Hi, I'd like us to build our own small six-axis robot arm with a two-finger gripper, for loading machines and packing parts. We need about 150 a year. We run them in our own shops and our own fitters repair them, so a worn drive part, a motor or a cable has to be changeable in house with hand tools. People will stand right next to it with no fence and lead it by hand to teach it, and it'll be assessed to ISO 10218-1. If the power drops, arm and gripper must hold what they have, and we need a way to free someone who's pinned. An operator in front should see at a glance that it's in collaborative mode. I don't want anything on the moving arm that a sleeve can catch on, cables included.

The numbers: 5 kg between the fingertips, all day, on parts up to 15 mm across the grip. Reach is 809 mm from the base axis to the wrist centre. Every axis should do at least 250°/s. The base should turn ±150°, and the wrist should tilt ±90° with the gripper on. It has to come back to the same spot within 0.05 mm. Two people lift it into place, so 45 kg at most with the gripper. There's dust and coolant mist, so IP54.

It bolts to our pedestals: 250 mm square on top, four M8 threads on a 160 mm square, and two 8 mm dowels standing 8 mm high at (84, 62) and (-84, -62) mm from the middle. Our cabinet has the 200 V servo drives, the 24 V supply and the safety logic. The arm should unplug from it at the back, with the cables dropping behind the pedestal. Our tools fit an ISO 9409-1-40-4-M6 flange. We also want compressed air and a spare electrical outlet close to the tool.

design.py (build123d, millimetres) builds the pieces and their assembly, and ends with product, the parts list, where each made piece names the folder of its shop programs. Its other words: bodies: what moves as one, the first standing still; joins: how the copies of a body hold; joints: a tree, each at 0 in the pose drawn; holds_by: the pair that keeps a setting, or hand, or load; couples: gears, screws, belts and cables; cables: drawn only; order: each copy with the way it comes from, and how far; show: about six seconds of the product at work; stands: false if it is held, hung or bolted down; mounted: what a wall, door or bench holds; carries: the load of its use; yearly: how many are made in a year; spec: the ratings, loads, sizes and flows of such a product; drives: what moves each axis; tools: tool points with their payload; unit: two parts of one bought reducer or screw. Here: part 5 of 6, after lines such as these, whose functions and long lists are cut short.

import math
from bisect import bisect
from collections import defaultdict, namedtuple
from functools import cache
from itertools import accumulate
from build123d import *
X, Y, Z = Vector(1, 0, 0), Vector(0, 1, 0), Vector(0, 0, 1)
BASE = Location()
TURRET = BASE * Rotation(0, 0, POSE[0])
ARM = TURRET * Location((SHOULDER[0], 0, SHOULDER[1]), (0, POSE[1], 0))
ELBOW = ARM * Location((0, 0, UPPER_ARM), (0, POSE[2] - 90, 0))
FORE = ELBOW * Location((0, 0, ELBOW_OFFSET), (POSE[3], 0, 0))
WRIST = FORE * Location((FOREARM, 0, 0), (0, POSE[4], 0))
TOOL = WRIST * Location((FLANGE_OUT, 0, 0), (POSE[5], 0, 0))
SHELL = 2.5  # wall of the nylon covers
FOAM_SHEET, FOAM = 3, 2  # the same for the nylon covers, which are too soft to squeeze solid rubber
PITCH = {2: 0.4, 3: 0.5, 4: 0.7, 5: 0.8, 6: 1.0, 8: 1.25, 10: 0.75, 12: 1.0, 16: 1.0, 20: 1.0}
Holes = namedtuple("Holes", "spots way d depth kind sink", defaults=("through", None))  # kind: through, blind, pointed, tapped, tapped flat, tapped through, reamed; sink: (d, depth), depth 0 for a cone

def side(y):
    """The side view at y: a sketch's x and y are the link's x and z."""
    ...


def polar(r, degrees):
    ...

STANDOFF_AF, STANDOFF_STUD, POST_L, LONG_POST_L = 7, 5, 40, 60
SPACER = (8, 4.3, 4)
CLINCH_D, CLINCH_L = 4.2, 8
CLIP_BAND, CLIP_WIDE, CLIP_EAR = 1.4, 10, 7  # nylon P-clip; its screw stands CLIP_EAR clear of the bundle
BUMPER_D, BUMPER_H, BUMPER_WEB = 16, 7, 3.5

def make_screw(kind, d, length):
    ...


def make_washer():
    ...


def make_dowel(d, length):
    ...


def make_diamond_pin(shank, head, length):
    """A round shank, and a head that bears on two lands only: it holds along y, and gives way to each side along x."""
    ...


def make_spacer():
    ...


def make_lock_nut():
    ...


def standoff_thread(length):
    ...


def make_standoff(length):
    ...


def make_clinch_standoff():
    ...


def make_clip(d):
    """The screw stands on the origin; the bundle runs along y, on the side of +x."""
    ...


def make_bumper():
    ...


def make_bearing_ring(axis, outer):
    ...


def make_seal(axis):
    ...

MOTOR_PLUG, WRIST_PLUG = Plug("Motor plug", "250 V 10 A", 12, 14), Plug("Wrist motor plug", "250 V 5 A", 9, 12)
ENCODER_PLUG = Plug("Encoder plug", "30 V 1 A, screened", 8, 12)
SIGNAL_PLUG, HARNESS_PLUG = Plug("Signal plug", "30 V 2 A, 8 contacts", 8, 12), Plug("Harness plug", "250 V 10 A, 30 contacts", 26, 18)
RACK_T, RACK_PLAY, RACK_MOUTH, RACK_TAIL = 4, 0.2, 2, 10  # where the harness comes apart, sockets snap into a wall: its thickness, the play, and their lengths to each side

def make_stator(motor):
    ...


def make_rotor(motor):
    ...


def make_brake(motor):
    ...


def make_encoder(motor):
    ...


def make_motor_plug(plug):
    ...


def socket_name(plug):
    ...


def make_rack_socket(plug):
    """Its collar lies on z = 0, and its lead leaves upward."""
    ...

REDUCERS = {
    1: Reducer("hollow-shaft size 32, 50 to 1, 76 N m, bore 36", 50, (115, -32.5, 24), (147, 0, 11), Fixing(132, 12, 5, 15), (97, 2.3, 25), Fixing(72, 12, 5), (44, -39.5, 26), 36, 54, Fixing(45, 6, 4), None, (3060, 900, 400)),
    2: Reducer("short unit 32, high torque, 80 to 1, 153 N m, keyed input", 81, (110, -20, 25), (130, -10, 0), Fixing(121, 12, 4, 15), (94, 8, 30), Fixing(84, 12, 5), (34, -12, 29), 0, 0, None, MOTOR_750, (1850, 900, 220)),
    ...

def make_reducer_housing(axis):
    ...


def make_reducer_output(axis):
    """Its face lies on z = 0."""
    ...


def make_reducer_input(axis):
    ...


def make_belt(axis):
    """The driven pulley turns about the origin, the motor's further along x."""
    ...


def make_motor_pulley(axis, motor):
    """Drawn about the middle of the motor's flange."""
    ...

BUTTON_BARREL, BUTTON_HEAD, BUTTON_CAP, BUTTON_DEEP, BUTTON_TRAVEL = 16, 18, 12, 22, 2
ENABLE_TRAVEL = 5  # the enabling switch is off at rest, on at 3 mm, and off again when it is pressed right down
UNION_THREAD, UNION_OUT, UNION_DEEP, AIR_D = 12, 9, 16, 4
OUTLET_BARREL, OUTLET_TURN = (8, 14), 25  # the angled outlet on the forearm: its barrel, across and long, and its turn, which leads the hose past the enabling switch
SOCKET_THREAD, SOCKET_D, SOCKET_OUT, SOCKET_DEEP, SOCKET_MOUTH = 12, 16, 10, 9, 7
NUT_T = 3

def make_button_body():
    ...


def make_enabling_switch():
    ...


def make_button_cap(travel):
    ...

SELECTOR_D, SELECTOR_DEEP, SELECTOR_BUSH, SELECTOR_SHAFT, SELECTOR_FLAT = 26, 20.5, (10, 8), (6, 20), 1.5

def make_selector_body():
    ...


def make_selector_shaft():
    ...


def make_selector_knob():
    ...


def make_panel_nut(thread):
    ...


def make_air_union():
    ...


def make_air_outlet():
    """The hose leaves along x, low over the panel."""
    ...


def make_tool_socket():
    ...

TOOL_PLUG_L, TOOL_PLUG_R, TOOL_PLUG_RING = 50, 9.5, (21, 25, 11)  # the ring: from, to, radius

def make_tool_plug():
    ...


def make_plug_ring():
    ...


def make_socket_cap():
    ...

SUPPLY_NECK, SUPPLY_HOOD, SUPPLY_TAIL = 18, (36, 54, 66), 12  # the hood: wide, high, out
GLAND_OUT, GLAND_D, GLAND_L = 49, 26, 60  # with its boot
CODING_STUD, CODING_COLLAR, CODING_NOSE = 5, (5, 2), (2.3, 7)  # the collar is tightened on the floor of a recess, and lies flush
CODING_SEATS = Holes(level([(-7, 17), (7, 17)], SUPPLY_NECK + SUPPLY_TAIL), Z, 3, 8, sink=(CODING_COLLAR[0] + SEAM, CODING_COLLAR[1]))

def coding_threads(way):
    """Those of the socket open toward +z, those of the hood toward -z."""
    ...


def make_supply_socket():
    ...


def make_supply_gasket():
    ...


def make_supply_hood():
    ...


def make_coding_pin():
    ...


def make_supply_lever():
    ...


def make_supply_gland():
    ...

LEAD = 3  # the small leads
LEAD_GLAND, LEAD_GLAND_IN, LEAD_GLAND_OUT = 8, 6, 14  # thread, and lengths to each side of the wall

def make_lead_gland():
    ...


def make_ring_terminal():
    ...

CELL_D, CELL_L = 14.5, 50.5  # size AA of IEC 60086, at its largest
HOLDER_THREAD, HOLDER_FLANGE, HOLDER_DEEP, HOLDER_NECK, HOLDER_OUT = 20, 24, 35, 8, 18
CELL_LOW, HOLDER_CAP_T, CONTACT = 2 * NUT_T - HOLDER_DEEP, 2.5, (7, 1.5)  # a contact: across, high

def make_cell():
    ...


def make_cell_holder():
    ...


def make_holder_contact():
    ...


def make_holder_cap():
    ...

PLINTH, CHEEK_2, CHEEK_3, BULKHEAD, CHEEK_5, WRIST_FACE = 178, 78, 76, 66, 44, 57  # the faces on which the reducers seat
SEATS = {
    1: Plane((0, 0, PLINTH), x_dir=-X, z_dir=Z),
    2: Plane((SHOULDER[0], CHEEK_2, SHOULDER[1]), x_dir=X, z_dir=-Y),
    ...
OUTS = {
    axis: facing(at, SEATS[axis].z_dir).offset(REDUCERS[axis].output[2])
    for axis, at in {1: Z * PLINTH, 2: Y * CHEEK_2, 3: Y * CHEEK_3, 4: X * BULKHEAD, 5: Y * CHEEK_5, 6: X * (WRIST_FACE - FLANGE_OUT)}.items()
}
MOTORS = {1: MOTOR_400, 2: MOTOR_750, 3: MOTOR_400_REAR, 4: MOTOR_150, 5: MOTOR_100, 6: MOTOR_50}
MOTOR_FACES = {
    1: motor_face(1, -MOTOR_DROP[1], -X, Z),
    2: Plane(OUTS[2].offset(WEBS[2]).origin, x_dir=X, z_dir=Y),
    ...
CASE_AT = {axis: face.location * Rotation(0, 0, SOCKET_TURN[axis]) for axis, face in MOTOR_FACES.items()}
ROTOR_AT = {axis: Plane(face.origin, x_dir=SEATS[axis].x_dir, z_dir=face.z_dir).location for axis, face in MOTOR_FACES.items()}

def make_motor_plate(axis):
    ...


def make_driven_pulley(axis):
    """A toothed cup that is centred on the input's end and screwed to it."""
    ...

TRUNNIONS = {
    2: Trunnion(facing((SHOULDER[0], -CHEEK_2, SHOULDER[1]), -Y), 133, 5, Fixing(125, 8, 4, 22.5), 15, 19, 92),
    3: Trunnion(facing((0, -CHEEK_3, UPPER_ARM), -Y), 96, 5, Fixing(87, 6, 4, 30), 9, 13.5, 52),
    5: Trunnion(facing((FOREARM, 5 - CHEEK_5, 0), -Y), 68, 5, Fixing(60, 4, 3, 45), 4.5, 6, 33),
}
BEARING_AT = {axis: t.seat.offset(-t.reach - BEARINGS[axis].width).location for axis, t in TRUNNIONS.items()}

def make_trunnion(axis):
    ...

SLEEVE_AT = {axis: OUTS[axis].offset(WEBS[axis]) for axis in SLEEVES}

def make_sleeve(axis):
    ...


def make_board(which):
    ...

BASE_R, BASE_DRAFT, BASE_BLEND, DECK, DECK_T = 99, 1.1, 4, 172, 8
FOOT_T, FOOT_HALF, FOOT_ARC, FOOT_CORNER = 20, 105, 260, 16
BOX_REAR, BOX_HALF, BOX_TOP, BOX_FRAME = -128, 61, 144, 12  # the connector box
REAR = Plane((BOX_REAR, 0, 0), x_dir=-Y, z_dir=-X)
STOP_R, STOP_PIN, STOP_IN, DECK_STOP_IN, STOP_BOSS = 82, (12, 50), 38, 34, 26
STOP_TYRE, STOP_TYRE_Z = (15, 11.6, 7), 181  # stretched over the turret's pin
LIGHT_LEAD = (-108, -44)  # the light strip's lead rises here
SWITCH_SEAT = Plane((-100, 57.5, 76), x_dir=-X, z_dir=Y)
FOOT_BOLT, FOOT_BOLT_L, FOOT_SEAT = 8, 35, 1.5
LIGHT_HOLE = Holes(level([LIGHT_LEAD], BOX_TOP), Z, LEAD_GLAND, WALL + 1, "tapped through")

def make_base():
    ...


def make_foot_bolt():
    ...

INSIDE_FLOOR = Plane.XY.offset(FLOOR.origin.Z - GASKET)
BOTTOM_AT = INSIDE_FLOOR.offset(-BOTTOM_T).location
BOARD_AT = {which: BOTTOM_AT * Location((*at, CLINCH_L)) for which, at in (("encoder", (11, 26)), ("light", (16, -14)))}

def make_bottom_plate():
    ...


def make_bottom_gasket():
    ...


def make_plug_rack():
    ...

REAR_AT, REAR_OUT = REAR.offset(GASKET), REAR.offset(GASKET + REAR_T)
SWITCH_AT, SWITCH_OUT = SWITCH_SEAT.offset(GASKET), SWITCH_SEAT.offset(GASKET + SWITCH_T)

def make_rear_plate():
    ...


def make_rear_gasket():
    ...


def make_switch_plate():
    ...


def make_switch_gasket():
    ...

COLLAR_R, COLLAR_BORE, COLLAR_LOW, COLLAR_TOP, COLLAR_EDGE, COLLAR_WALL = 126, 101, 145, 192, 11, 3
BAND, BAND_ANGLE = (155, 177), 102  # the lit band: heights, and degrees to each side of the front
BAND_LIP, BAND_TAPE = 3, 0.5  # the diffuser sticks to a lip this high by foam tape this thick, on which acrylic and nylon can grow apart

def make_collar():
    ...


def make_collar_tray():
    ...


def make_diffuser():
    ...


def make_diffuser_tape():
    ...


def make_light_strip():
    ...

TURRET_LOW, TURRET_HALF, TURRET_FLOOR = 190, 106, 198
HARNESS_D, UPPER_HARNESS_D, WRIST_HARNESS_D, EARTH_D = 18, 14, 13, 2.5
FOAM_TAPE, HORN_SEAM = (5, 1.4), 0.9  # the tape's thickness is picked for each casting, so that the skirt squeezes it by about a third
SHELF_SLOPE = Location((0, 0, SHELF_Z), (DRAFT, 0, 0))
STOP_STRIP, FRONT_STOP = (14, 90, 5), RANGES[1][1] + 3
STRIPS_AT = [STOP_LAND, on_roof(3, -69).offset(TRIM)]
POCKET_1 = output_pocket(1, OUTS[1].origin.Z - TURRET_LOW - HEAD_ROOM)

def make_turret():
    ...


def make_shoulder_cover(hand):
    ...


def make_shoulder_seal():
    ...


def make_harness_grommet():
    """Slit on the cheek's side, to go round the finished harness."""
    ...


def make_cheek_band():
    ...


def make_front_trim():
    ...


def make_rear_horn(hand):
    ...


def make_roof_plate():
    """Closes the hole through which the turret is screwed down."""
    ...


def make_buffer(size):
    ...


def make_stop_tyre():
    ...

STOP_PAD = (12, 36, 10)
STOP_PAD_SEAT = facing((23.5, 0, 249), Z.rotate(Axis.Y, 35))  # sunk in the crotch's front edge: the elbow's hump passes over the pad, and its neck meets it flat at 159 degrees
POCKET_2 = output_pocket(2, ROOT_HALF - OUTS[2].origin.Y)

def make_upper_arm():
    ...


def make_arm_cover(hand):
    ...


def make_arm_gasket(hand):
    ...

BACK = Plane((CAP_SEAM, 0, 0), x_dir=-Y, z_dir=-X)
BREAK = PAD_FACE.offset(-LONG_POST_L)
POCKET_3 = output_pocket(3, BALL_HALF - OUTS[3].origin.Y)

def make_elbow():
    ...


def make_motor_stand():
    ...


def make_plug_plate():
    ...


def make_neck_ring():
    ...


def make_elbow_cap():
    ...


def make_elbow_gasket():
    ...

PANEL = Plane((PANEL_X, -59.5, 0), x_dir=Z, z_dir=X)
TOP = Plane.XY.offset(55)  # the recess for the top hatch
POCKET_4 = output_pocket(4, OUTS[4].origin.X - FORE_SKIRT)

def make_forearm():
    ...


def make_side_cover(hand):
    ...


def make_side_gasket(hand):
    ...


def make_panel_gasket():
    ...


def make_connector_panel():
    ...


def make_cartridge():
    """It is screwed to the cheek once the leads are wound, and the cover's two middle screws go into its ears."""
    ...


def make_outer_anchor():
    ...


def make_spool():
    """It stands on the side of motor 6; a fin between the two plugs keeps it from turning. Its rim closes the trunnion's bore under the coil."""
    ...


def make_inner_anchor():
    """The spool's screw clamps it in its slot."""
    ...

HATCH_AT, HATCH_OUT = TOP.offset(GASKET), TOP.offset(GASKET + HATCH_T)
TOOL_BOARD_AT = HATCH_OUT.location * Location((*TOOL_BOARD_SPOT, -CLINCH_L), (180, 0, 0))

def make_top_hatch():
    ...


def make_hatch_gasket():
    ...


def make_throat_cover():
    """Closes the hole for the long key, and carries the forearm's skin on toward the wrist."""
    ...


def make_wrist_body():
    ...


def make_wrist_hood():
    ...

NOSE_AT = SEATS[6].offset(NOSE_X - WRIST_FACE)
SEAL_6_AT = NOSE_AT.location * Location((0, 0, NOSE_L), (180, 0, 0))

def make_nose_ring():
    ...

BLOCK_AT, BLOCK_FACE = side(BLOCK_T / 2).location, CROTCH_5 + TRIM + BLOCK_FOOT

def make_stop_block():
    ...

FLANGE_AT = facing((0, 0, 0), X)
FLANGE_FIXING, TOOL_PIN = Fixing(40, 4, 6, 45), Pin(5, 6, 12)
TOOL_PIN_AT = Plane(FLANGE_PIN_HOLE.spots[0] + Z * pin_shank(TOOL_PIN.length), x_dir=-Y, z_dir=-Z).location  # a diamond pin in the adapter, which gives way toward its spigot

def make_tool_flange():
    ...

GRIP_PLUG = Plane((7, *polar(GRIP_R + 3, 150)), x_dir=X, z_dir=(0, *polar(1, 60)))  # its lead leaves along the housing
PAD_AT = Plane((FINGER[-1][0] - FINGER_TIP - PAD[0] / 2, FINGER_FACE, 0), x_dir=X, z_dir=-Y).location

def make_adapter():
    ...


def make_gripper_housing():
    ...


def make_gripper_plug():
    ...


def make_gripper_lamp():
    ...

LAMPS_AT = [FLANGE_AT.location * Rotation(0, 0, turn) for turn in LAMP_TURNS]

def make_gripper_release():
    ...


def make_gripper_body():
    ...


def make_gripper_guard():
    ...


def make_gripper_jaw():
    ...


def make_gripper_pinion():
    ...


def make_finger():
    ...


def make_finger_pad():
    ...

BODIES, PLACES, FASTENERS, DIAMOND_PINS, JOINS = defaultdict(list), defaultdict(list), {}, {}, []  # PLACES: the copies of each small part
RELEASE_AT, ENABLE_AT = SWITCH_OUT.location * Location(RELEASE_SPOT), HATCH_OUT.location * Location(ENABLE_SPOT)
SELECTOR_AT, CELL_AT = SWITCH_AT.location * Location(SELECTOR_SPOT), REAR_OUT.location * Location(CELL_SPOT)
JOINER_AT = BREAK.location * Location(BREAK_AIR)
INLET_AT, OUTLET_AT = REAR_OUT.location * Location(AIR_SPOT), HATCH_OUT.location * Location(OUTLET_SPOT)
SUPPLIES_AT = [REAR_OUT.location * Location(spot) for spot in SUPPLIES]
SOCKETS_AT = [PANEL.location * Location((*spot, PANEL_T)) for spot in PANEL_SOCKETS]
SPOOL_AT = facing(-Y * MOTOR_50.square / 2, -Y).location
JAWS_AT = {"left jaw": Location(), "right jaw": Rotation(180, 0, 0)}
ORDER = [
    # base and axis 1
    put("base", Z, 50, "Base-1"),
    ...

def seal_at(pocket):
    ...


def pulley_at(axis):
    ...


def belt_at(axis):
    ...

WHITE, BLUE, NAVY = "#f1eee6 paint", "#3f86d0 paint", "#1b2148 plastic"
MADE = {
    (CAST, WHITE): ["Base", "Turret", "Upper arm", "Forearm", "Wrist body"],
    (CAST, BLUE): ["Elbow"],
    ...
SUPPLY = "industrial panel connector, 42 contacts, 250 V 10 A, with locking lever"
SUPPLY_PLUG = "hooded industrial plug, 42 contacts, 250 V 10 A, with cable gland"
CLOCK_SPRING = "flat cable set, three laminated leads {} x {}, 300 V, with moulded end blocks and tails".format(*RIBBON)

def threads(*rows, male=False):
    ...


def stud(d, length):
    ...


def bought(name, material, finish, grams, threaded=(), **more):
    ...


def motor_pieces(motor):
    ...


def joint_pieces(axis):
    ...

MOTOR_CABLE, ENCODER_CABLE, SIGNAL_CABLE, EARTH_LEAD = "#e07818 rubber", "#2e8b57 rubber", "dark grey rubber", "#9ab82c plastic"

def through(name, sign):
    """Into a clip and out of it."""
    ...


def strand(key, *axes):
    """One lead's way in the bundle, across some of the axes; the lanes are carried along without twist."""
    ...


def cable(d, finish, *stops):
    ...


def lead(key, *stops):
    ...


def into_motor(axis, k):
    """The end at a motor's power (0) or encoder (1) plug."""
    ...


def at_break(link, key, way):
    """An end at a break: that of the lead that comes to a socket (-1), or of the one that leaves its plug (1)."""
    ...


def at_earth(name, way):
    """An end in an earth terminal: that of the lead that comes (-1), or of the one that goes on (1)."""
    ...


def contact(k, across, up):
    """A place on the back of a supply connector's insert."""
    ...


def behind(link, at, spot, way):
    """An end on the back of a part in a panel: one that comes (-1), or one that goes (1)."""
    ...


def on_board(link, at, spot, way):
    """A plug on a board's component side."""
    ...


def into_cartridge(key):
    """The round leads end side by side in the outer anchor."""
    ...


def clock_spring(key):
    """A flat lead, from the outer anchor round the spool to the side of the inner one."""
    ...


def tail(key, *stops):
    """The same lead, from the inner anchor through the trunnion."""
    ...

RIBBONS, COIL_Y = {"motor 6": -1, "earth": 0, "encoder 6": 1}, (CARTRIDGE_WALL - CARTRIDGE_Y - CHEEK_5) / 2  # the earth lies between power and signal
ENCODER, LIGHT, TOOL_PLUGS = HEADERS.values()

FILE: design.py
# Rails, all from the controller's cabinet. Socket 1 takes the six power leads, brakes included, and earth on 31 of its 42 contacts; socket 2 takes the rest, all 24 V or less, on 34.
# - Motor power, three phases of 200 V for each axis from its own drive: 4.4 A for axis 2 (8.1 A at its peak torque), 2.8 A for 1 and 3 (5.4), 1.5 A for 4 (3.5), 0.9 A for 5 (1.5), 0.6 A for 6 (1.7).
# - Brakes, 24 V 2 A in all, through the cabinet's two safety contactors; each has an output of its own. A power lead has six cores: phases, earth and the brake's pair.
#   Cores are 0.75 mm2 for axes 1 to 3 and 0.25 mm2 or less for the wrist, insulated with ETFE. The six earth cores meet on the insert's frame.
# - Brake release: the guarded button, in series with the selector, calls one of six inputs, and the cabinet then opens that axis's brake alone, and only while the drives are off.
#   In a power cut, a 24 V 7 Ah battery in the cabinet feeds this release and its logic, and nothing else.
# - Encoders, 5 V 0.6 A, kept by the 3.6 V cell. Each has a screened lead of its own (data pair, 5 V, cell, common) to the encoder board, and 16 cores go on from there to socket 2.
# - Auxiliary, 24 V 2 A: light driver and strip 0.15 A, gripper 1 A. The tool lead's 8 cores also take each channel of the enabling switch from its own test pulse to its own safe input.
# - Earth: 1 mm2 leads go from socket 1 to the rear plate's stud, and on from screw to screw in base, turret, upper arm, elbow, forearm and wrist; the clock spring's is a copper band 5 x 0.2.
# Emergency stop and scanner are wired to the cabinet, and cut the drives there.
# The harness is in three sets of finished leads: rear plate to base break, base break to elbow break, and elbow break to forearm. Each lead is fed on its own, before the clips close.
# The middle set goes up from the base, where its shared plug stays. The last set goes back through sleeve 4: the ring terminal, the plugs of 9 and 8 mm one after the other, and the bare air tube last.
# Belts 1 and 4 are changed over the unplugged ends; the leads stay in the sleeves.
# A hand's length of slack at each plate and cover, the ties and the plugs on the boards aren't drawn
CABLES = [
    # power and brakes
    lead("motor 1", contact(0, -5, -16), ("base", (-86.5, -33.5, 72.5), (1, -0.7, -0.95)), ("base", (-56, -56, 48), (1, -0.65, -0.6)), ("base", (-2, -63.5, 31.5), (1, 0.6, -0.1)), ("base", (13, -33.5, 33), (-0.15, 1, 0.1)), into_motor(1, 0)),
    lead("motor 2", contact(0, 6, -16), ("base", (-74, -35.5, 73.5), (1, -0.15, -0.6)), at_break("base", "motor 2", -1)),
    lead("motor 3", contact(0, 6, -4), ("base", (-76.5, -42, 75), (0.85, -0.2, -1)), at_break("base", "motor 3", -1)),
    lead("motor 4", contact(0, -5, -4), ("base", (-75.5, -38, 80.5), (1, -0.55, -0.8)), at_break("base", "motor 4", -1)),
    lead("motor 5", contact(0, 6, 8), ("base", (-79, -43.5, 86.5), (1, -0.35, -1)), at_break("base", "motor 5", -1)),
    lead("motor 6", contact(0, -5, 8), ("base", (-82, -34, 91.5), (1, -0.4, -0.75)), at_break("base", "motor 6", -1)),
    lead(
        "motor 2",
        at_break("base", "motor 2", 1),
        ("base", (27.5, -39, 49.5), (1, 0.25, -0.1)),
        *strand("motor 2", 1, 2),
        ("arm", (-50.5, -92.5, 277), (-1, -0.05, 0.3)),
        ("arm", (-81.5, -93.5, 266.5), (-0.7, 0, -1)),
        ("arm", (-71, -67, 191), (0.2, 0.75, -1)),
        ("arm", (-69, -40.5, 24.5), (0.3, 0, -1)),
        into_motor(2, 0),
    ),
    lead("motor 3", at_break("base", "motor 3", 1), ("base", (33.5, -43.5, 57), (1, 0.6, 0.4)), *strand("motor 3", 1, 2), ("arm", (-67.5, -82, 302), (-1, -0.15, -0.05)), ("arm", (-93.5, -87.5, 278), (-0.15, -0.1, -1)), into_motor(3, 0)),
    lead(
        "motor 4",
        at_break("base", "motor 4", 1),
        ("base", (20.5, -43, 59), (0.7, 1, 0.15)),
        *strand("motor 4", 1, 2, 3),
        ("elbow", (37, 36, -66.5), (-1, 0.45, -0.5)),
        ("elbow", (-7, 15, -79), (-0.95, -1, 0.1)),
        ("elbow", (-39, -21.5, -59), (-0.9, -1, 1)),
        ("elbow", (-62.5, -44, 5), (-0.1, 0.15, 1)),
        ("elbow", (-67, -9.5, 38.5), (-0.05, 1, -0.25)),
        into_motor(4, 0),
    ),
    lead("motor 5", at_break("base", "motor 5", 1), ("base", (17.5, -49, 67), (1, 0.65, 0.35)), *strand("motor 5", 1, 2, 3), ("elbow", (32, 4.5, -57.5), (-1, 0.95, -0.3)), at_break("elbow", "motor 5", -1)),
    lead("motor 6", at_break("base", "motor 6", 1), ("base", (27, -41.5, 60.5), (1, 0.6, -0.75)), *strand("motor 6", 1, 2, 3), ("elbow", (45.5, -2, -59), (-0.8, 1, -0.1)), at_break("elbow", "motor 6", -1)),
    lead(
        "motor 5",
        at_break("elbow", "motor 5", 1),
        ("elbow", (-65.5, 13.5, -66.5), (-1, 0.2, 0.5)),
        *strand("motor 5", 4),
        ("forearm", (177.5, 13, -36.5), (-1, -0.25, 0.2)),
        ("forearm", (152.5, -14, -16), (0.35, -1, 0.8)),
        into_motor(5, 0),
    ),
    lead(
        "motor 6",
        at_break("elbow", "motor 6", 1),
        ("elbow", (-69, 8.5, -64), (-1, 0.45, 0.6)),
        *strand("motor 6", 4),
        ("forearm", (232, 6.5, -34), (-0.25, -1, 0.25)),
        ("forearm", (278, -38.5, -32.5), (1, -0.15, -0.05)),
        ("forearm", (312.5, -42, -30.5), (1, -0.2, 0.2)),
        into_cartridge("motor 6"),
    ),
    *(clock_spring(key) for key in RIBBONS),
    tail("motor 6", ("wrist", (6, -39, 3.5), (-1, 0.4, 0.55)), ("wrist", (0, -36.5, 6), (-1, 0.4, 0.15)), into_motor(6, 0)),
    # encoders
    lead("encoder 1", on_board("base", BOARD_AT["encoder"], ENCODER[1], 1), ("base", (-12, 7, 33.5), (-1, -0.15, 0.9)), into_motor(1, 1)),
    lead(
        "encoder 2",
        on_board("base", BOARD_AT["encoder"], ENCODER[2], 1),
        ("base", (9, -6, 43.5), (-0.2, -1, 0.55)),
        ("base", (31.5, -39.5, 54), (1, -0.05, -0.15)),
        *strand("encoder 2", 1, 2),
        ("arm", (-54, -91, 269.5), (-1, -0.05, 0)),
        ("arm", (-77.5, -86.5, 236.5), (0.05, 0.3, -1)),
        ("arm", (-64.5, -65, 183.5), (0.1, 0.3, -1)),
        ("arm", (-60, -43.5, 29.5), (0.35, 0.1, -1)),
        into_motor(2, 1),
    ),
    lead(
        "encoder 3",
        on_board("base", BOARD_AT["encoder"], ENCODER[3], 1),
        ("base", (5.5, -23, 45.5), (-0.1, -1, 0.15)),
        ("base", (28.5, -52, 49.5), (1, 0, 0.45)),
        *strand("encoder 3", 1, 2),
        ("arm", (-50.5, -86.5, 268.5), (-1, -0.15, 0.1)),
        ("arm", (-73.5, -86, 237), (0.05, 0.4, -1)),
        into_motor(3, 1),
    ),
    lead(
        "encoder 4",
        on_board("base", BOARD_AT["encoder"], ENCODER[4], 1),
        ("base", (-8.5, 1, 53), (0.45, -1, 0.5)),
        ("base", (26.5, -33, 54.5), (1, -0.05, -0.6)),
        *strand("encoder 4", 1, 2, 3),
        ("elbow", (30, -2, -69), (-1, 0.4, -0.4)),
        ("elbow", (-4, -6.5, -76.5), (-1, -0.45, 0.05)),
        ("elbow", (-41, -31, -56), (-0.75, -0.7, 1)),
        ("elbow", (-52, -45.5, 3.5), (-0.05, 0.15, 1)),
        ("elbow", (-63, -18.5, 34), (-0.4, 1, -0.25)),
        into_motor(4, 1),
    ),
    lead(
        "encoder 5",
        on_board("base", BOARD_AT["encoder"], ENCODER[5], 1),
        ("base", (2.5, -5.5, 62.5), (0.2, -1, 0.3)),
        ("base", (23.5, -30, 65), (1, -0.15, -0.15)),
        *strand("encoder 5", 1, 2, 3),
        ("elbow", (39, 1, -54), (-0.35, 1, -0.2)),
        at_break("elbow", "encoder 5", -1),
    ),
    lead(
        "encoder 6",
        on_board("base", BOARD_AT["encoder"], ENCODER[6], 1),
        ("base", (5.5, -3.5, 59), (0, -1, 0.25)),
        ("base", (22, -28.5, 61), (1, -0.15, -0.15)),
        *strand("encoder 6", 1, 2, 3),
        ("elbow", (35.5, -6, -56), (-1, 0.9, 0.05)),
        at_break("elbow", "encoder 6", -1),
    ),
    lead(
        "encoder 5",
        at_break("elbow", "encoder 5", 1),
        ("elbow", (-66.5, 17.5, -60), (-1, 0.3, 0.9)),
        *strand("encoder 5", 4),
        ("forearm", (184.5, 15, -24.5), (-1, -0.5, 0.2)),
        ("forearm", (156, -16.5, -2), (0.35, -1, 0.85)),
        into_motor(5, 1),
    ),
    lead(
        "encoder 6",
        at_break("elbow", "encoder 6", 1),
        ("elbow", (-67.5, 5, -61.5), (-1, 0.4, 0.5)),
        *strand("encoder 6", 4),
        ("forearm", (229, 10.5, -34), (-0.4, -1, -0.25)),
        ("forearm", (282.5, -38, -29), (1, -0.45, 0.1)),
        ("forearm", (314.5, -46.5, -34), (1, -0.05, -0.3)),
        into_cartridge("encoder 6"),
    ),
    tail("encoder 6", ("wrist", (6, -39, -3.5), (-1, 0.45, -0.55)), ("wrist", (0, -36.5, -6), (-1, 0.35, -0.15)), into_motor(6, 1)),
    cable(6, SIGNAL_CABLE, contact(1, -5, -12), ("base", (-87.5, 38.5, 77.5), (1, 0.2, -0.55)), ("base", (-15, 35.5, 47), (1, -0.35, -0.5)), on_board("base", BOARD_AT["encoder"], ENCODER["cabinet"], -1)),
    cable(
        LEAD,
        "red plastic",
        ("base", (CELL_AT * Location((-HOLDER_THREAD / 2, 0, NUT_T - HOLDER_DEEP))).position, Y),
        ("base", (-83.5, 33, 54), (1, 0.4, -0.1)),
        ("base", (-33.5, 30.5, 39.5), (1, -0.25, -0.6)),
        on_board("base", BOARD_AT["encoder"], ENCODER["cell"], -1),
    ),
    # tool and air
    lead("tool", contact(1, 5, 4), ("base", (-108.5, 17.5, 111.5), (1, -0.85, 0.1)), ("base", (-93, -32, 107), (0.65, -1, -0.55)), at_break("base", "tool", -1)),
    lead("tool", at_break("base", "tool", 1), ("base", (32, -40, 70), (1, 0.7, -0.55)), *strand("tool", 1, 2, 3), ("elbow", (44, 0.5, -51), (-0.7, 1, 0.25)), at_break("elbow", "tool", -1)),
    lead(
        "tool",
        at_break("elbow", "tool", 1),
        ("elbow", (-44, 10, -63), (-1, -0.2, -0.3)),
        ("elbow", (-59, 10, -63), (-1, 0.2, 0.35)),
        ("elbow", (-67, 13.5, -57.5), (-0.75, 0.55, 1)),
        *strand("tool", 4),
        ("forearm", (234, 26.5, -25.5), (-0.75, -0.4, 1)),
        on_board("forearm", TOOL_BOARD_AT, TOOL_PLUGS["arm"], -1),
    ),
    lead(
        "air",
        behind("base", INLET_AT, -Z * UNION_DEEP, 1),
        ("base", (-71, -54.5, 44.5), (1, -0.6, 0.05)),
        ("base", (-21.5, -68, 41), (1, 0.4, -0.2)),
        ("base", (12, -35.5, 43.5), (1, 0.7, 0.7)),
        *strand("air", 1, 2, 3),
        ("elbow", (37.5, -10, -60.5), (-0.8, 1, -0.05)),
        ("elbow", (29.5, -5, -61), (-1, 0.2, -0.05)),
        ("elbow", (16.5, -8.5, -61.5), (-1, -0.85, 0.05)),
        behind("elbow", JOINER_AT, Z * UNION_OUT, 1),
    ),
    lead(
        "air",
        behind("elbow", JOINER_AT, -Z * UNION_DEEP, 1),
        ("elbow", (-60.5, 0.5, -60), (-1, 0.7, 0.3)),
        *strand("air", 4),
        ("forearm", (229, 1, 2), (0, -0.5, 1)),
        ("forearm", (224.5, -3, 19), (-0.75, 0, 1)),
        behind("forearm", OUTLET_AT, -Z * UNION_DEEP, -1),
    ),
    # earth
    lead("earth", contact(0, -8, 18), ("base", (-100, 1, 132), (-0.35, 1, 0.1)), ("base", (-117.5, 9.5, 128.5), (-1, -0.4, -0.5)), at_earth("stud", -1)),
    lead("earth", at_earth("stud", 1), ("base", (-115, 17, 117.5), (1, 0.9, 0.85)), ("base", (-86.5, 43.5, 133.5), (1, 0.65, 0.4)), ("base", (-56, 57, 147), (1, 0.35, 0.45)), at_earth("base", -1)),
    lead(
        "earth",
        at_earth("base", 1),
        ("base", (35.5, 46, 143.5), (0.15, -1, -0.7)),
        ("base", (22, -22.5, 91), (-0.15, -0.85, -1)),
        ("base", (27, -32, 59), (0.85, 0.6, -1)),
        *strand("earth", 1)[:8],
        ("turret", (12.5, -4, 229.5), (0.25, 0.3, 1)),
        ("turret", (-14.5, 46.5, 227), (-1, 0.4, -0.55)),
        *through("turret earth", 1),
        ("turret", (-52, 2.5, 223.5), (0.05, -1, 0)),
        at_earth("turret", -1),
    ),
    lead("earth", at_earth("turret", 1), ("turret", (29.5, -59.5, 226.5), (1, -0.4, 0.35)), *strand("earth", 1, 2)[10:], ("arm", (-18, -87, 261), (0.4, 0.5, 1)), at_earth("arm", -1)),
    lead("earth", at_earth("arm", 1), ("arm", (21, -78.5, 295), (1, 0, 0.9)), *through("arm earth", 1), ("arm", (19, -88.5, 338.5), (-0.45, -0.3, 1)), ("arm", (1.5, -84.5, 374), (-0.4, 0.85, 1)), *strand("earth", 3)[2:], ("elbow", (48, -9.5, -67.5), (0.95, 1, -0.05)), at_earth("elbow", -1)),
    lead(
        "earth",
        at_earth("elbow", 1),
        ("elbow", (41, 27, -76), (-1, 0.2, -0.5)),
        ("elbow", (-23.5, 20.5, -77.5), (-1, -0.25, 0.3)),
        ("elbow", (-67, 18.5, -64), (-1, 0.3, 0.75)),
        *strand("earth", 4),
        ("forearm", (183, 18, -24), (-0.9, -0.8, 1)),
        ("forearm", (165.5, -17, 5), (-0.15, -1, 0.6)),
        ("forearm", (169, -40, 17), (0.6, -1, 0.75)),
        at_earth("forearm", -1),
    ),
    lead(
        "earth",
        at_earth("forearm", 1),
        ("forearm", (228.5, -45.5, 25.5), (1, 0.2, -0.85)),
        ("forearm", (266, -41.5, -14.5), (1, 0, -1)),
        ("forearm", (283.5, -43, -28.5), (1, -0.15, -0.55)),
        ("forearm", (308.5, -48.5, -34), (1, -0.25, 0.1)),
        into_cartridge("earth"),
    ),
    tail("earth", ("wrist", (13.5, -31, -4.5), (0.2, 1, -0.45)), ("wrist", (14, -24, -6.5), (0, 1, 0.1)), at_earth("wrist", -1)),
    # brake release and light
    cable(4, SIGNAL_CABLE, contact(1, 5, -16), ("base", (-107.5, 20.5, 84), (0.65, -0.15, -1)), ("base", (-104.5, 23.5, 68.5), (-0.2, 0.65, -1)), behind("base", SELECTOR_AT, (7, 2, -SELECTOR_DEEP), -1)),
    cable(LEAD, SIGNAL_CABLE, behind("base", RELEASE_AT, -Z * BUTTON_DEEP, 1), ("base", (-98, 22, 77.5), (0.05, -0.05, -1)), behind("base", SELECTOR_AT, (-2, 2, -SELECTOR_DEEP), -1)),
    *(
        cable(2, colour, contact(1, -6, 8 + up), ("base", (-84, 40, 106 + up), (1, 0.2, -0.4)), ("base", (-28, 40, 62 + up), (1, -0.5, -0.7)), ("base", (-2, 14, 42 + up), (0.5, -1, -0.3)), on_board("base", BOARD_AT["light"], Vector(LIGHT["supply"]) + X * up, -1))
        for colour, up in (("red plastic", -2.7), ("black plastic", 0), ("white plastic", 2.7))
    ),
    cable(
        LEAD,
        SIGNAL_CABLE,
        on_board("base", BOARD_AT["light"], LIGHT["strip"], 1),
        ("base", (-4, -24, 38.5), (-1, -0.05, 0.65)),
        ("base", (-43.5, -32.5, 54.5), (-1, -0.25, 0.25)),
        ("base", (-88, -40.5, 80), (-0.9, -0.15, 1)),
        ("base", (*LIGHT_LEAD, 134), Z),
        ("base", (*LIGHT_LEAD, BOX_TOP + LEAD_GLAND_OUT), Z),
        ("base", (*polar(116, 212), 175), (0.53, -0.85, 0)),
        ("base", (*polar(110, 238), 168), (0.85, -0.45, -0.1)),
        ("base", (*polar(COLLAR_BORE + SHELL + 1.6, -BAND_ANGLE), 167), (*polar(1, 90 - BAND_ANGLE), 0)),
    ),

    # in the forearm
    cable(
        LEAD,
        SIGNAL_CABLE,
        on_board("forearm", TOOL_BOARD_AT, TOOL_PLUGS["gripper"], 1),
        ("forearm", (220.5, -13.5, 27.5), (-0.3, -1, -0.35)),
        ("forearm", (216.5, -42.5, 21.5), (0.15, -1, -0.35)),
        ("forearm", (221.5, -54, 16), (0.9, -1, -0.65)),
        behind("forearm", SOCKETS_AT[0], -Z * SOCKET_DEEP, -1),
    ),
    cable(
        LEAD,
        SIGNAL_CABLE,
        on_board("forearm", TOOL_BOARD_AT, TOOL_PLUGS["spare"], 1),
        ("forearm", (232, -8.5, -5), (-0.35, -0.85, -1)),
        ("forearm", (222.5, -30.5, -18), (-0.35, -1, -0.15)),
        ("forearm", (221.5, -51, -17), (0.45, -1, 0.2)),
        behind("forearm", SOCKETS_AT[1], -Z * SOCKET_DEEP, -1),
    ),
    cable(LEAD, SIGNAL_CABLE, on_board("forearm", TOOL_BOARD_AT, TOOL_PLUGS["button"], 1), ("forearm", (248, -6, -23.5), (1, 0, -0.25)), behind("forearm", ENABLE_AT, -Z * BUTTON_DEEP, -1)),
    # outside: the gripper's lead, and the two cables from the cabinet
    cable(
        6,
        "black rubber",
        ("forearm", (SOCKETS_AT[0] * Location((0, 0, SOCKET_OUT + TOOL_PLUG_L))).position, X),
        ("forearm", (381, -68, -5), (1, -0.03, -0.2)),
        ("wrist", (52, -60, -38), (0.85, 0.35, -0.4)),
        ("flange", (24, -16, -52), (0.55, 0.83, -0.05)),
        ("flange", (48, 48, -22), (0.15, 0.45, 0.88)),
        ("flange", (48, 42, 32), (-0.15, -0.55, 0.8)),
        ("flange", (31, 4, 54), (-0.45, -0.9, 0.05)),
        ("flange", GRIP_PLUG.from_local_coords((0, -1, 7)), -GRIP_PLUG.z_dir),
    ),
    *(cable(14, "light grey rubber", ("base", gland := (at * Location((0, -SUPPLY_HOOD[1] / 2 - GLAND_L, GLAND_OUT))).position, -Z), ("base", (gland.X, gland.Y, 0), -Z)) for at in SUPPLIES_AT),
]

if __name__ == "__main__":
    assembly = Compound(children=[
        BASE * make_base(),  # Base-1
        BASE * Location((STOP_R, 0, DECK - DECK_STOP_IN)) * make_dowel(*STOP_PIN),  # Stop pin-1
        TURRET * Location((-STOP_R, 0, TURRET_LOW + STOP_IN), (180, 0, 0)) * make_dowel(*STOP_PIN),  # Stop pin-2
        TURRET * Location((-STOP_R, 0, STOP_TYRE_Z)) * make_stop_tyre(),  # Stop tyre-1
        BASE * Location(LIGHT_HOLE.spots[0]) * make_lead_gland(),  # Lead gland-1
        BASE * BOTTOM_AT * make_bottom_plate(),  # Bottom plate-1
        BASE * INSIDE_FLOOR.location * make_bottom_gasket(),  # Bottom gasket-1
        BASE * make_plug_rack(),  # Plug rack-1
        BASE * BOARD_AT["encoder"] * make_board("encoder"),  # Encoder board-1
        BASE * BOARD_AT["light"] * make_board("light"),  # Light board-1
        BASE * CELL_AT * make_cell(),  # Battery-1
        BASE * CELL_AT * make_cell_holder(),  # Cell holder-1
        BASE * CELL_AT * make_holder_cap(),  # Holder cap-1
        BASE * CELL_AT * Location(Z * (CELL_LOW - CONTACT[1])) * make_holder_contact(),  # Holder contact-1
        BASE * CELL_AT * Location(Z * (CELL_LOW + CELL_L)) * make_holder_contact(),  # Holder contact-2
        BASE * REAR_AT.location * make_rear_plate(),  # Rear plate-1
        BASE * REAR.location * make_rear_gasket(),  # Rear gasket-1
        BASE * SWITCH_AT.location * make_switch_plate(),  # Switch plate-1
        BASE * SWITCH_SEAT.location * make_switch_gasket(),  # Switch gasket-1
        *[BASE * at * make_supply_socket() for at in SUPPLIES_AT],  # Supply socket
        *[BASE * at * make_supply_gasket() for at in SUPPLIES_AT],  # Supply gasket
        *[BASE * at * make_supply_lever() for at in SUPPLIES_AT],  # Supply lever
        *[BASE * at * make_supply_hood() for at in SUPPLIES_AT],  # Supply hood
        *[BASE * at * make_supply_gland() for at in SUPPLIES_AT],  # Supply gland
        BASE * RELEASE_AT * make_button_body(),  # Button body-1
        BASE * RELEASE_AT * make_button_cap(BUTTON_TRAVEL),  # Button cap-1
        BASE * SELECTOR_AT * make_selector_body(),  # Selector body-1
        BASE * SELECTOR_AT * make_selector_shaft(),  # Selector shaft-1
        BASE * SELECTOR_AT * make_selector_knob(),  # Selector knob-1
        FORE * ENABLE_AT * make_enabling_switch(),  # Enabling switch-1
        FORE * ENABLE_AT * make_button_cap(ENABLE_TRAVEL),  # Enabling cap-1
        *[at * make_air_union() for at in (BASE * INLET_AT, ELBOW * JOINER_AT)],  # Air union
        FORE * OUTLET_AT * Rotation(0, 0, OUTLET_TURN) * make_air_outlet(),  # Air outlet-1
        BASE * make_collar(),  # Collar-1
        BASE * make_collar_tray(),  # Collar tray-1
        BASE * make_diffuser(),  # Diffuser-1
        BASE * make_diffuser_tape(),  # Diffuser tape-1
        BASE * make_light_strip(),  # Light strip-1
        TURRET * make_turret(),  # Turret-1
        TURRET * make_front_trim(),  # Front trim-1
        TURRET * make_roof_plate(),  # Roof plate-1
        TURRET * make_cheek_band(),  # Cheek band-1
        TURRET * make_shoulder_seal(),  # Shoulder seal-1
        TURRET * SHELF_SLOPE * make_harness_grommet(),  # Harness grommet-1
        TURRET * make_rear_horn(1),  # Left horn-1
        TURRET * make_shoulder_cover(1),  # Left shoulder cover-1
        TURRET * make_rear_horn(-1),  # Right horn-1
        TURRET * make_shoulder_cover(-1),  # Right shoulder cover-1
        *[TURRET * at.location * make_buffer(STOP_STRIP) for at in STRIPS_AT],  # Stop strip
        ARM * make_upper_arm(),  # Upper arm-1
        ARM * STOP_PAD_SEAT.location * make_buffer(STOP_PAD),  # Stop pad-1
        ARM * make_arm_cover(1),  # Left arm cover-1
        ARM * make_arm_cover(-1),  # Right arm cover-1
        ARM * side(CHEEK_3 + FOAM_SHEET).location * make_arm_gasket(1),  # Left arm gasket-1
        ARM * side(-CHEEK_3).location * make_arm_gasket(-1),  # Right arm gasket-1
        ELBOW * make_elbow(),  # Elbow-1
        ELBOW * make_elbow_cap(),  # Elbow cap-1
        ELBOW * make_neck_ring(),  # Neck ring-1
        ELBOW * BACK.location * make_elbow_gasket(),  # Elbow gasket-1
        ELBOW * BREAK.offset(-RACK_T).location * make_plug_plate(),  # Plug plate-1
        FORE * make_forearm(),  # Forearm-1
        FORE * make_side_cover(1),  # Left forearm cover-1
        FORE * make_side_cover(-1),  # Right forearm cover-1
        FORE * side(CHEEK_5 + FOAM_SHEET).location * make_side_gasket(1),  # Left forearm gasket-1
        FORE * side(-CHEEK_5).location * make_side_gasket(-1),  # Right forearm gasket-1
        FORE * make_throat_cover(),  # Throat cover-1
        FORE * BLOCK_AT * make_stop_block(),  # Stop block-1
        FORE * make_cartridge(),  # Cable cartridge-1
        WRIST * SPOOL_AT * make_spool(),  # Cable spool-1
        FORE * make_outer_anchor(),  # Outer anchor-1
        WRIST * SPOOL_AT * make_inner_anchor(),  # Inner anchor-1
        FORE * PANEL.offset(-FOAM).location * make_panel_gasket(),  # Panel gasket-1
        FORE * PANEL.location * make_connector_panel(),  # Connector panel-1
        *[FORE * at * make_tool_socket() for at in SOCKETS_AT],  # Tool socket
        FORE * SOCKETS_AT[0] * Location((0, 0, SOCKET_OUT)) * make_tool_plug(),  # Tool plug-1
        FORE * SOCKETS_AT[0] * Location((0, 0, SOCKET_OUT)) * make_plug_ring(),  # Tool plug ring-1
        FORE * SOCKETS_AT[1] * Location((0, 0, SOCKET_OUT)) * make_socket_cap(),  # Socket cap-1
        FORE * HATCH_AT.location * make_top_hatch(),  # Top hatch-1
        FORE * TOP.location * make_hatch_gasket(),  # Hatch gasket-1
        FORE * TOOL_BOARD_AT * make_board("tool"),  # Tool board-1
        WRIST * make_wrist_body(),  # Wrist body-1
        *[WRIST * Rotation(turn, 0, 0) * make_wrist_hood() for turn in (0, 180)],  # Wrist hood
        WRIST * NOSE_AT.location * make_nose_ring(),  # Nose ring-1
        TOOL * FLANGE_AT.location * make_tool_flange(),  # Tool flange-1
        TOOL * FLANGE_AT.location * TOOL_PIN_AT * make_diamond_pin(*TOOL_PIN),  # Tool pin-1
        TOOL * FLANGE_AT.location * make_adapter(),  # Gripper adapter-1
        TOOL * make_gripper_housing(),  # Gripper housing-1
        TOOL * make_gripper_body(),  # Gripper body-1
        TOOL * make_gripper_guard(),  # Gripper guard-1
        TOOL * make_gripper_plug(),  # Gripper plug-1
        TOOL * make_gripper_pinion(),  # Gripper pinion-1
        TOOL * make_gripper_release(),  # Gripper release-1
        *[TOOL * at * make_gripper_lamp() for at in LAMPS_AT],  # Gripper lamp
        *[TOOL * at * make_gripper_jaw() for at in JAWS_AT.values()],  # Gripper jaw
        *[TOOL * at * make_finger() for at in JAWS_AT.values()],  # Finger
        *[TOOL * at * PAD_AT * make_finger_pad() for at in JAWS_AT.values()],  # Finger pad
        BASE * SEATS[1].location * make_reducer_housing(1),  # Reducer 1 housing-1
        TURRET * OUTS[1].location * make_reducer_output(1),  # Reducer 1 output-1
        BASE * SEATS[1].location * make_reducer_input(1),  # Reducer 1 input-1
        BASE * pulley_at(1) * make_driven_pulley(1),  # Driven pulley 1-1
        BASE * ROTOR_AT[1] * make_motor_pulley(1, MOTORS[1]),  # Motor pulley 1-1
        BASE * belt_at(1) * make_belt(1),  # Belt 1-1
        TURRET * SLEEVE_AT[1].location * make_sleeve(1),  # Sleeve 1-1
        TURRET * seal_at(POCKET_1) * make_seal(1),  # Seal 1-1
        TURRET * SEATS[2].location * make_reducer_housing(2),  # Reducer 2 housing-1
        ARM * OUTS[2].location * make_reducer_output(2),  # Reducer 2 output-1
        ARM * OUTS[2].offset(-REDUCERS[2].output[2]).location * make_reducer_input(2),  # Reducer 2 input-1
        TURRET * TRUNNIONS[2].seat.location * make_trunnion(2),  # Trunnion 2-1
        TURRET * BEARING_AT[2] * make_bearing_ring(2, False),  # Bearing 2 inner ring-1
        TURRET * BEARING_AT[2] * make_bearing_ring(2, True),  # Bearing 2 outer ring-1
        ARM * seal_at(POCKET_2) * make_seal(2),  # Seal 2-1
        ARM * SEATS[3].location * make_reducer_housing(3),  # Reducer 3 housing-1
        ELBOW * OUTS[3].location * make_reducer_output(3),  # Reducer 3 output-1
        ARM * SEATS[3].location * make_reducer_input(3),  # Reducer 3 input-1
        ARM * pulley_at(3) * make_driven_pulley(3),  # Driven pulley 3-1
        ARM * ROTOR_AT[3] * make_motor_pulley(3, MOTORS[3]),  # Motor pulley 3-1
        ARM * belt_at(3) * make_belt(3),  # Belt 3-1
        ARM * TRUNNIONS[3].seat.location * make_trunnion(3),  # Trunnion 3-1
        ARM * BEARING_AT[3] * make_bearing_ring(3, False),  # Bearing 3 inner ring-1
        ARM * BEARING_AT[3] * make_bearing_ring(3, True),  # Bearing 3 outer ring-1
        ELBOW * seal_at(POCKET_3) * make_seal(3),  # Seal 3-1
        ELBOW * SEATS[4].location * make_reducer_housing(4),  # Reducer 4 housing-1
        FORE * OUTS[4].location * make_reducer_output(4),  # Reducer 4 output-1
        ELBOW * SEATS[4].location * make_reducer_input(4),  # Reducer 4 input-1
        ELBOW * pulley_at(4) * make_driven_pulley(4),  # Driven pulley 4-1
        ELBOW * ROTOR_AT[4] * make_motor_pulley(4, MOTORS[4]),  # Motor pulley 4-1
        ELBOW * belt_at(4) * make_belt(4),  # Belt 4-1
        FORE * SLEEVE_AT[4].location * make_sleeve(4),  # Sleeve 4-1
        FORE * seal_at(POCKET_4) * make_seal(4),  # Seal 4-1
        FORE * SEATS[5].location * make_reducer_housing(5),  # Reducer 5 housing-1
        WRIST * OUTS[5].location * make_reducer_output(5),  # Reducer 5 output-1
        FORE * SEATS[5].location * make_reducer_input(5),  # Reducer 5 input-1
        FORE * pulley_at(5) * make_driven_pulley(5),  # Driven pulley 5-1
        FORE * ROTOR_AT[5] * make_motor_pulley(5, MOTORS[5]),  # Motor pulley 5-1
        FORE * belt_at(5) * make_belt(5),  # Belt 5-1
        FORE * TRUNNIONS[5].seat.location * make_trunnion(5),  # Trunnion 5-1
        FORE * BEARING_AT[5] * make_bearing_ring(5, False),  # Bearing 5 inner ring-1
        FORE * BEARING_AT[5] * make_bearing_ring(5, True),  # Bearing 5 outer ring-1
        WRIST * SEATS[6].location * make_reducer_housing(6),  # Reducer 6 housing-1
        TOOL * OUTS[6].location * make_reducer_output(6),  # Reducer 6 output-1
        WRIST * SEATS[6].location * make_reducer_input(6),  # Reducer 6 input-1
        WRIST * SEAL_6_AT * make_seal(6),  # Seal 6-1
        BASE * CASE_AT[1] * make_stator(MOTORS[1]),  # 400 W motor stator-1
        BASE * CASE_AT[1] * make_brake(MOTORS[1]),  # 400 W motor brake-1
        BASE * CASE_AT[1] * make_encoder(MOTORS[1]),  # 400 W motor encoder-1
        BASE * ROTOR_AT[1] * make_rotor(MOTORS[1]),  # 400 W motor rotor-1
        ARM * CASE_AT[2] * make_stator(MOTORS[2]),  # 750 W motor stator-1
        ARM * CASE_AT[2] * make_brake(MOTORS[2]),  # 750 W motor brake-1
        ARM * CASE_AT[2] * make_encoder(MOTORS[2]),  # 750 W motor encoder-1
        ARM * ROTOR_AT[2] * make_rotor(MOTORS[2]),  # 750 W motor rotor-1
        ARM * CASE_AT[3] * make_stator(MOTORS[3]),  # 400 W elbow motor stator-1
        ARM * CASE_AT[3] * make_brake(MOTORS[3]),  # 400 W elbow motor brake-1
        ARM * CASE_AT[3] * make_encoder(MOTORS[3]),  # 400 W elbow motor encoder-1
        ARM * ROTOR_AT[3] * make_rotor(MOTORS[3]),  # 400 W elbow motor rotor-1
        ELBOW * CASE_AT[4] * make_stator(MOTORS[4]),  # 150 W motor stator-1
        ELBOW * CASE_AT[4] * make_brake(MOTORS[4]),  # 150 W motor brake-1
        ELBOW * CASE_AT[4] * make_encoder(MOTORS[4]),  # 150 W motor encoder-1
        ELBOW * ROTOR_AT[4] * make_rotor(MOTORS[4]),  # 150 W motor rotor-1
        FORE * CASE_AT[5] * make_stator(MOTORS[5]),  # 100 W motor stator-1
        FORE * CASE_AT[5] * make_brake(MOTORS[5]),  # 100 W motor brake-1
        FORE * CASE_AT[5] * make_encoder(MOTORS[5]),  # 100 W motor encoder-1
        FORE * ROTOR_AT[5] * make_rotor(MOTORS[5]),  # 100 W motor rotor-1
        WRIST * CASE_AT[6] * make_stator(MOTORS[6]),  # 50 W motor stator-1
        WRIST * CASE_AT[6] * make_brake(MOTORS[6]),  # 50 W motor brake-1
        WRIST * CASE_AT[6] * make_encoder(MOTORS[6]),  # 50 W motor encoder-1
        WRIST * ROTOR_AT[6] * make_rotor(MOTORS[6]),  # 50 W motor rotor-1
        *[link * MOTOR_FACES[axis].location * make_motor_plate(1) for axis, link in ((1, BASE), (3, ARM))],  # 400 W motor plate
        *[link * MOTOR_FACES[axis].location * make_motor_plate(4) for axis, link in ((4, ELBOW), (5, FORE))],  # 100 W motor plate
        *[at * make_motor_stand() for at in PLACES["Motor stand"]],  # Motor stand
        *[at * make_bumper() for at in PLACES["Bumper"]],  # Bumper
        *[at * make_screw("Button", 3, 4) for at in PLACES["Button screw M3x4"]],  # Button screw M3x4
        *[at * make_screw("Button", 3, 6) for at in PLACES["Button screw M3x6"]],  # Button screw M3x6
        *[at * make_screw("Button", 3, 8) for at in PLACES["Button screw M3x8"]],  # Button screw M3x8
        *[at * make_screw("Button", 3, 10) for at in PLACES["Button screw M3x10"]],  # Button screw M3x10
        *[at * make_screw("Button", 4, 6) for at in PLACES["Button screw M4x6"]],  # Button screw M4x6
        *[at * make_screw("Button", 4, 8) for at in PLACES["Button screw M4x8"]],  # Button screw M4x8
        *[at * make_screw("Button", 4, 10) for at in PLACES["Button screw M4x10"]],  # Button screw M4x10
        *[at * make_screw("Button", 4, 12) for at in PLACES["Button screw M4x12"]],  # Button screw M4x12
        *[at * make_screw("Cap", 2, 6) for at in PLACES["Cap screw M2x6"]],  # Cap screw M2x6
        *[at * make_screw("Cap", 3, 8) for at in PLACES["Cap screw M3x8"]],  # Cap screw M3x8
        *[at * make_screw("Cap", 3, 10) for at in PLACES["Cap screw M3x10"]],  # Cap screw M3x10
        *[at * make_screw("Cap", 3, 12) for at in PLACES["Cap screw M3x12"]],  # Cap screw M3x12
        *[at * make_screw("Cap", 3, 14) for at in PLACES["Cap screw M3x14"]],  # Cap screw M3x14
        *[at * make_screw("Cap", 3, 16) for at in PLACES["Cap screw M3x16"]],  # Cap screw M3x16
        *[at * make_screw("Cap", 3, 35) for at in PLACES["Cap screw M3x35"]],  # Cap screw M3x35
        *[at * make_screw("Cap", 4, 10) for at in PLACES["Cap screw M4x10"]],  # Cap screw M4x10
        *[at * make_screw("Cap", 4, 12) for at in PLACES["Cap screw M4x12"]],  # Cap screw M4x12
        *[at * make_screw("Cap", 4, 14) for at in PLACES["Cap screw M4x14"]],  # Cap screw M4x14
        *[at * make_screw("Cap", 4, 16) for at in PLACES["Cap screw M4x16"]],  # Cap screw M4x16
        *[at * make_screw("Cap", 4, 18) for at in PLACES["Cap screw M4x18"]],  # Cap screw M4x18
        *[at * make_screw("Cap", 4, 20) for at in PLACES["Cap screw M4x20"]],  # Cap screw M4x20
        *[at * make_screw("Cap", 4, 25) for at in PLACES["Cap screw M4x25"]],  # Cap screw M4x25
        *[at * make_screw("Cap", 4, 40) for at in PLACES["Cap screw M4x40"]],  # Cap screw M4x40
        *[at * make_screw("Cap", 5, 12) for at in PLACES["Cap screw M5x12"]],  # Cap screw M5x12
        *[at * make_screw("Cap", 5, 14) for at in PLACES["Cap screw M5x14"]],  # Cap screw M5x14
        *[at * make_screw("Cap", 5, 20) for at in PLACES["Cap screw M5x20"]],  # Cap screw M5x20
        *[at * make_screw("Cap", 6, 12) for at in PLACES["Cap screw M6x12"]],  # Cap screw M6x12
        *[at * make_clinch_standoff() for at in PLACES["Clinch standoff"]],  # Clinch standoff
        *[at * make_clip(EARTH_D) for at in PLACES["Clip 2.5"]],  # Clip 2.5
        *[at * make_clip(WRIST_HARNESS_D) for at in PLACES["Clip 13"]],  # Clip 13
        *[at * make_clip(UPPER_HARNESS_D) for at in PLACES["Clip 14"]],  # Clip 14
        *[at * make_clip(HARNESS_D) for at in PLACES["Clip 18"]],  # Clip 18
        *[at * make_coding_pin() for at in PLACES["Coding pin"]],  # Coding pin
        *[at * make_diamond_pin(3, 2, 10) for at in PLACES["Diamond pin 2x10"]],  # Diamond pin 2x10
        *[at * make_diamond_pin(3, 2, 16) for at in PLACES["Diamond pin 2x16"]],  # Diamond pin 2x16
        *[at * make_diamond_pin(2, 3, 8) for at in PLACES["Diamond pin 3x8"]],  # Diamond pin 3x8
        *[at * make_diamond_pin(4, 3, 12) for at in PLACES["Diamond pin 3x12"]],  # Diamond pin 3x12
        *[at * make_diamond_pin(3, 4, 10) for at in PLACES["Diamond pin 4x10"]],  # Diamond pin 4x10
        *[at * make_diamond_pin(4, 5, 12) for at in PLACES["Diamond pin 5x12"]],  # Diamond pin 5x12
        *[at * make_dowel(3, 10) for at in PLACES["Dowel 3x10"]],  # Dowel 3x10
        *[at * make_dowel(4, 12) for at in PLACES["Dowel 4x12"]],  # Dowel 4x12
        *[at * make_ring_terminal() for at in PLACES["Earth terminal"]],  # Earth terminal
        *[at * make_motor_plug(ENCODER_PLUG) for at in PLACES["Encoder plug"]],  # Encoder plug
        *[at * make_rack_socket(ENCODER_PLUG) for at in PLACES["Encoder socket"]],  # Encoder socket
        *[at * make_foot_bolt() for at in PLACES["Foot bolt"]],  # Foot bolt
        *[at * make_motor_plug(HARNESS_PLUG) for at in PLACES["Harness plug"]],  # Harness plug
        *[at * make_rack_socket(HARNESS_PLUG) for at in PLACES["Harness socket"]],  # Harness socket
        *[at * make_lock_nut() for at in PLACES["Lock nut"]],  # Lock nut
        *[at * make_standoff(LONG_POST_L) for at in PLACES["Long standoff"]],  # Long standoff
        *[at * make_motor_plug(MOTOR_PLUG) for at in PLACES["Motor plug"]],  # Motor plug
        *[at * make_panel_nut(SELECTOR_BUSH[0]) for at in PLACES["Panel nut M10"]],  # Panel nut M10
        *[at * make_panel_nut(UNION_THREAD) for at in PLACES["Panel nut M12"]],  # Panel nut M12
        *[at * make_panel_nut(BUTTON_BARREL) for at in PLACES["Panel nut M16"]],  # Panel nut M16
        *[at * make_panel_nut(HOLDER_THREAD) for at in PLACES["Panel nut M20"]],  # Panel nut M20
        *[at * make_screw("Set", 4, 5) for at in PLACES["Set screw M4x5"]],  # Set screw M4x5
        *[at * make_motor_plug(SIGNAL_PLUG) for at in PLACES["Signal plug"]],  # Signal plug
        *[at * make_rack_socket(SIGNAL_PLUG) for at in PLACES["Signal socket"]],  # Signal socket
        *[at * make_spacer() for at in PLACES["Spacer"]],  # Spacer
        *[at * make_standoff(POST_L) for at in PLACES["Standoff"]],  # Standoff
        *[at * make_screw("Sunk", 3, 8) for at in PLACES["Sunk screw M3x8"]],  # Sunk screw M3x8
        *[at * make_screw("Sunk", 4, 10) for at in PLACES["Sunk screw M4x10"]],  # Sunk screw M4x10
        *[at * make_screw("Tapping", 2.9, 9.5) for at in PLACES["Tapping screw 2.9x9.5"]],  # Tapping screw 2.9x9.5
        *[at * make_washer() for at in PLACES["Washer M4"]],  # Washer M4
        *[at * make_motor_plug(WRIST_PLUG) for at in PLACES["Wrist motor plug"]],  # Wrist motor plug
        *[at * make_rack_socket(WRIST_PLUG) for at in PLACES["Wrist motor socket"]],  # Wrist motor socket
    ])

product = {
    "name": "Six-axis collaborative robot arm, 5 kg, 809 mm, with gripper",
    "yearly": 150,
    "pieces": {
        **{name: {"folder": name.lower().replace(" ", "_"), "material": material, "finish": finish} for (material, finish), names in MADE.items() for name in names},
        **{name: {"bought": size, "finish": "blackened steel" if name.startswith("Cap") and "M2" not in name else "ground steel" if name.startswith("Dowel") else "zinc steel"} for name, size in FASTENERS.items()},
        "Foot bolt": bought(f"cap screw M{FOOT_BOLT}, class 12.9, into the pedestal", "steel", WHITE, 19, stud(FOOT_BOLT, FOOT_T - FOOT_SEAT)),
        **{name: piece for servo in MOTORS.values() for name, piece in motor_pieces(servo).items()},
        **{name: piece for axis in REDUCERS for name, piece in joint_pieces(axis).items()},
        **{name: bought(f"diamond locating pin {head} x {length}, hardened, shank {shank} p6", "steel", "ground steel", round(shank * head * length / 200, 1)) for name, (shank, head, length) in {**DIAMOND_PINS, "Tool pin": TOOL_PIN}.items()},
        "Washer M4": {"bought": "ISO7089 M4"},
        "Stop pin": {"bought": "ISO2338 {}x{}".format(*STOP_PIN)},
        "Clinch standoff": {"bought": f"STANDOFF M3x{CLINCH_L}"},  # the closed kind, so that no water passes
        "Lock nut": {"bought": "ISO10511 M4"},
        **{
            name: bought(f"male-female hexagon standoff M4 x {length} + {STANDOFF_STUD}, brass", "brass", "nickel", 0.35 * length, stud(4, STANDOFF_STUD) + threads(standoff_thread(length)))
            for name, length in (("Standoff", POST_L), ("Long standoff", LONG_POST_L))
        },
        "Spacer": bought(f"aluminium round spacer M4 x {SPACER[2]}, plain, outside {SPACER[0]}", "aluminium", "aluminium", 0.5),
        "Stop tyre": bought(f"polyurethane buffer sleeve {STOP_PIN[0]} x {STOP_TYRE[0]} x {STOP_TYRE[2]}, 90 Shore A", "TPU", "black rubber", 1.2),
        "Stop pad": bought("polyurethane buffer block {} x {} x {}, 90 Shore A".format(*STOP_PAD), "TPU", "light grey rubber", 5),
        "Shoulder seal": bought("self-adhesive sealing tape {} x {}, closed-cell EPDM foam".format(*FOAM_TAPE), "foam", "black foam", 0.5, flexible=True),
        "Diffuser tape": bought(f"double-sided acrylic foam tape {BAND_LIP} x {BAND_TAPE}", "foam", "white foam", 0.5, flexible=True),
        "Lead gland": bought(f"cable gland M{LEAD_GLAND}, for 2 to 4 mm, with sealing ring", "brass", "nickel", 6, stud(LEAD_GLAND, LEAD_GLAND_IN)),
        **{f"Clip {d}": bought(f"nylon P-clip {d} mm, {CLIP_WIDE} wide, M4, black", "PA6", "black plastic", 1.3) for d in (HARNESS_D, UPPER_HARNESS_D, WRIST_HARNESS_D, EARTH_D)},
        **{f"Panel nut M{d}": bought(f"panel nut M{d} x {PITCH[d]:g}", "brass", "nickel", d / 6, threads(Holes([Z * NUT_T], Z, d, NUT_T))) for d in (SELECTOR_BUSH[0], UNION_THREAD, BUTTON_BARREL, HOLDER_THREAD)},
        "Bumper": bought(f"polyurethane bumper {BUMPER_D} x {BUMPER_H} with a moulded-in washer, for M4", "TPU", "black rubber", 2),
        **{plug.name: bought(f"push-pull {plug.name.lower()}, keyed, {plug.rating}", "PA6", "black plastic", plug.d / 2) for plug in (MOTOR_PLUG, WRIST_PLUG, ENCODER_PLUG, SIGNAL_PLUG, HARNESS_PLUG)},
        **{socket_name(plug): bought(f"snap-in {socket_name(plug).lower()}, keyed, {plug.rating}", "PA6", "black plastic", plug.d / 2) for plug in (WRIST_PLUG, ENCODER_PLUG, SIGNAL_PLUG, HARNESS_PLUG)},
        "Inner anchor": bought(CLOCK_SPRING + ", inner end", "PA6", "black plastic", 2),
        "Outer anchor": bought(CLOCK_SPRING + ", outer end", "PA6", "black plastic", 2),
        "Supply socket": bought(SUPPLY, "aluminium", "#8d8f8e paint", 90, threads(coding_threads(Z))),
        "Supply hood": bought(SUPPLY_PLUG, "aluminium", "#8d8f8e paint", 130, threads(coding_threads(-Z))),
        "Coding pin": bought("coding pin M3 for industrial connectors", "steel", "zinc steel", 0.5, stud(CODING_SEATS.d, CODING_STUD)),
        "Supply gasket": bought(SUPPLY, "rubber", "black rubber", 2),
        "Supply lever": bought(SUPPLY, "PA6", "black plastic", 4),
        "Supply gland": bought(SUPPLY_PLUG, "PA6", "black plastic", 16),
        "Earth terminal": bought("ring terminal M4, 1 mm2", "copper", "tin", 1),
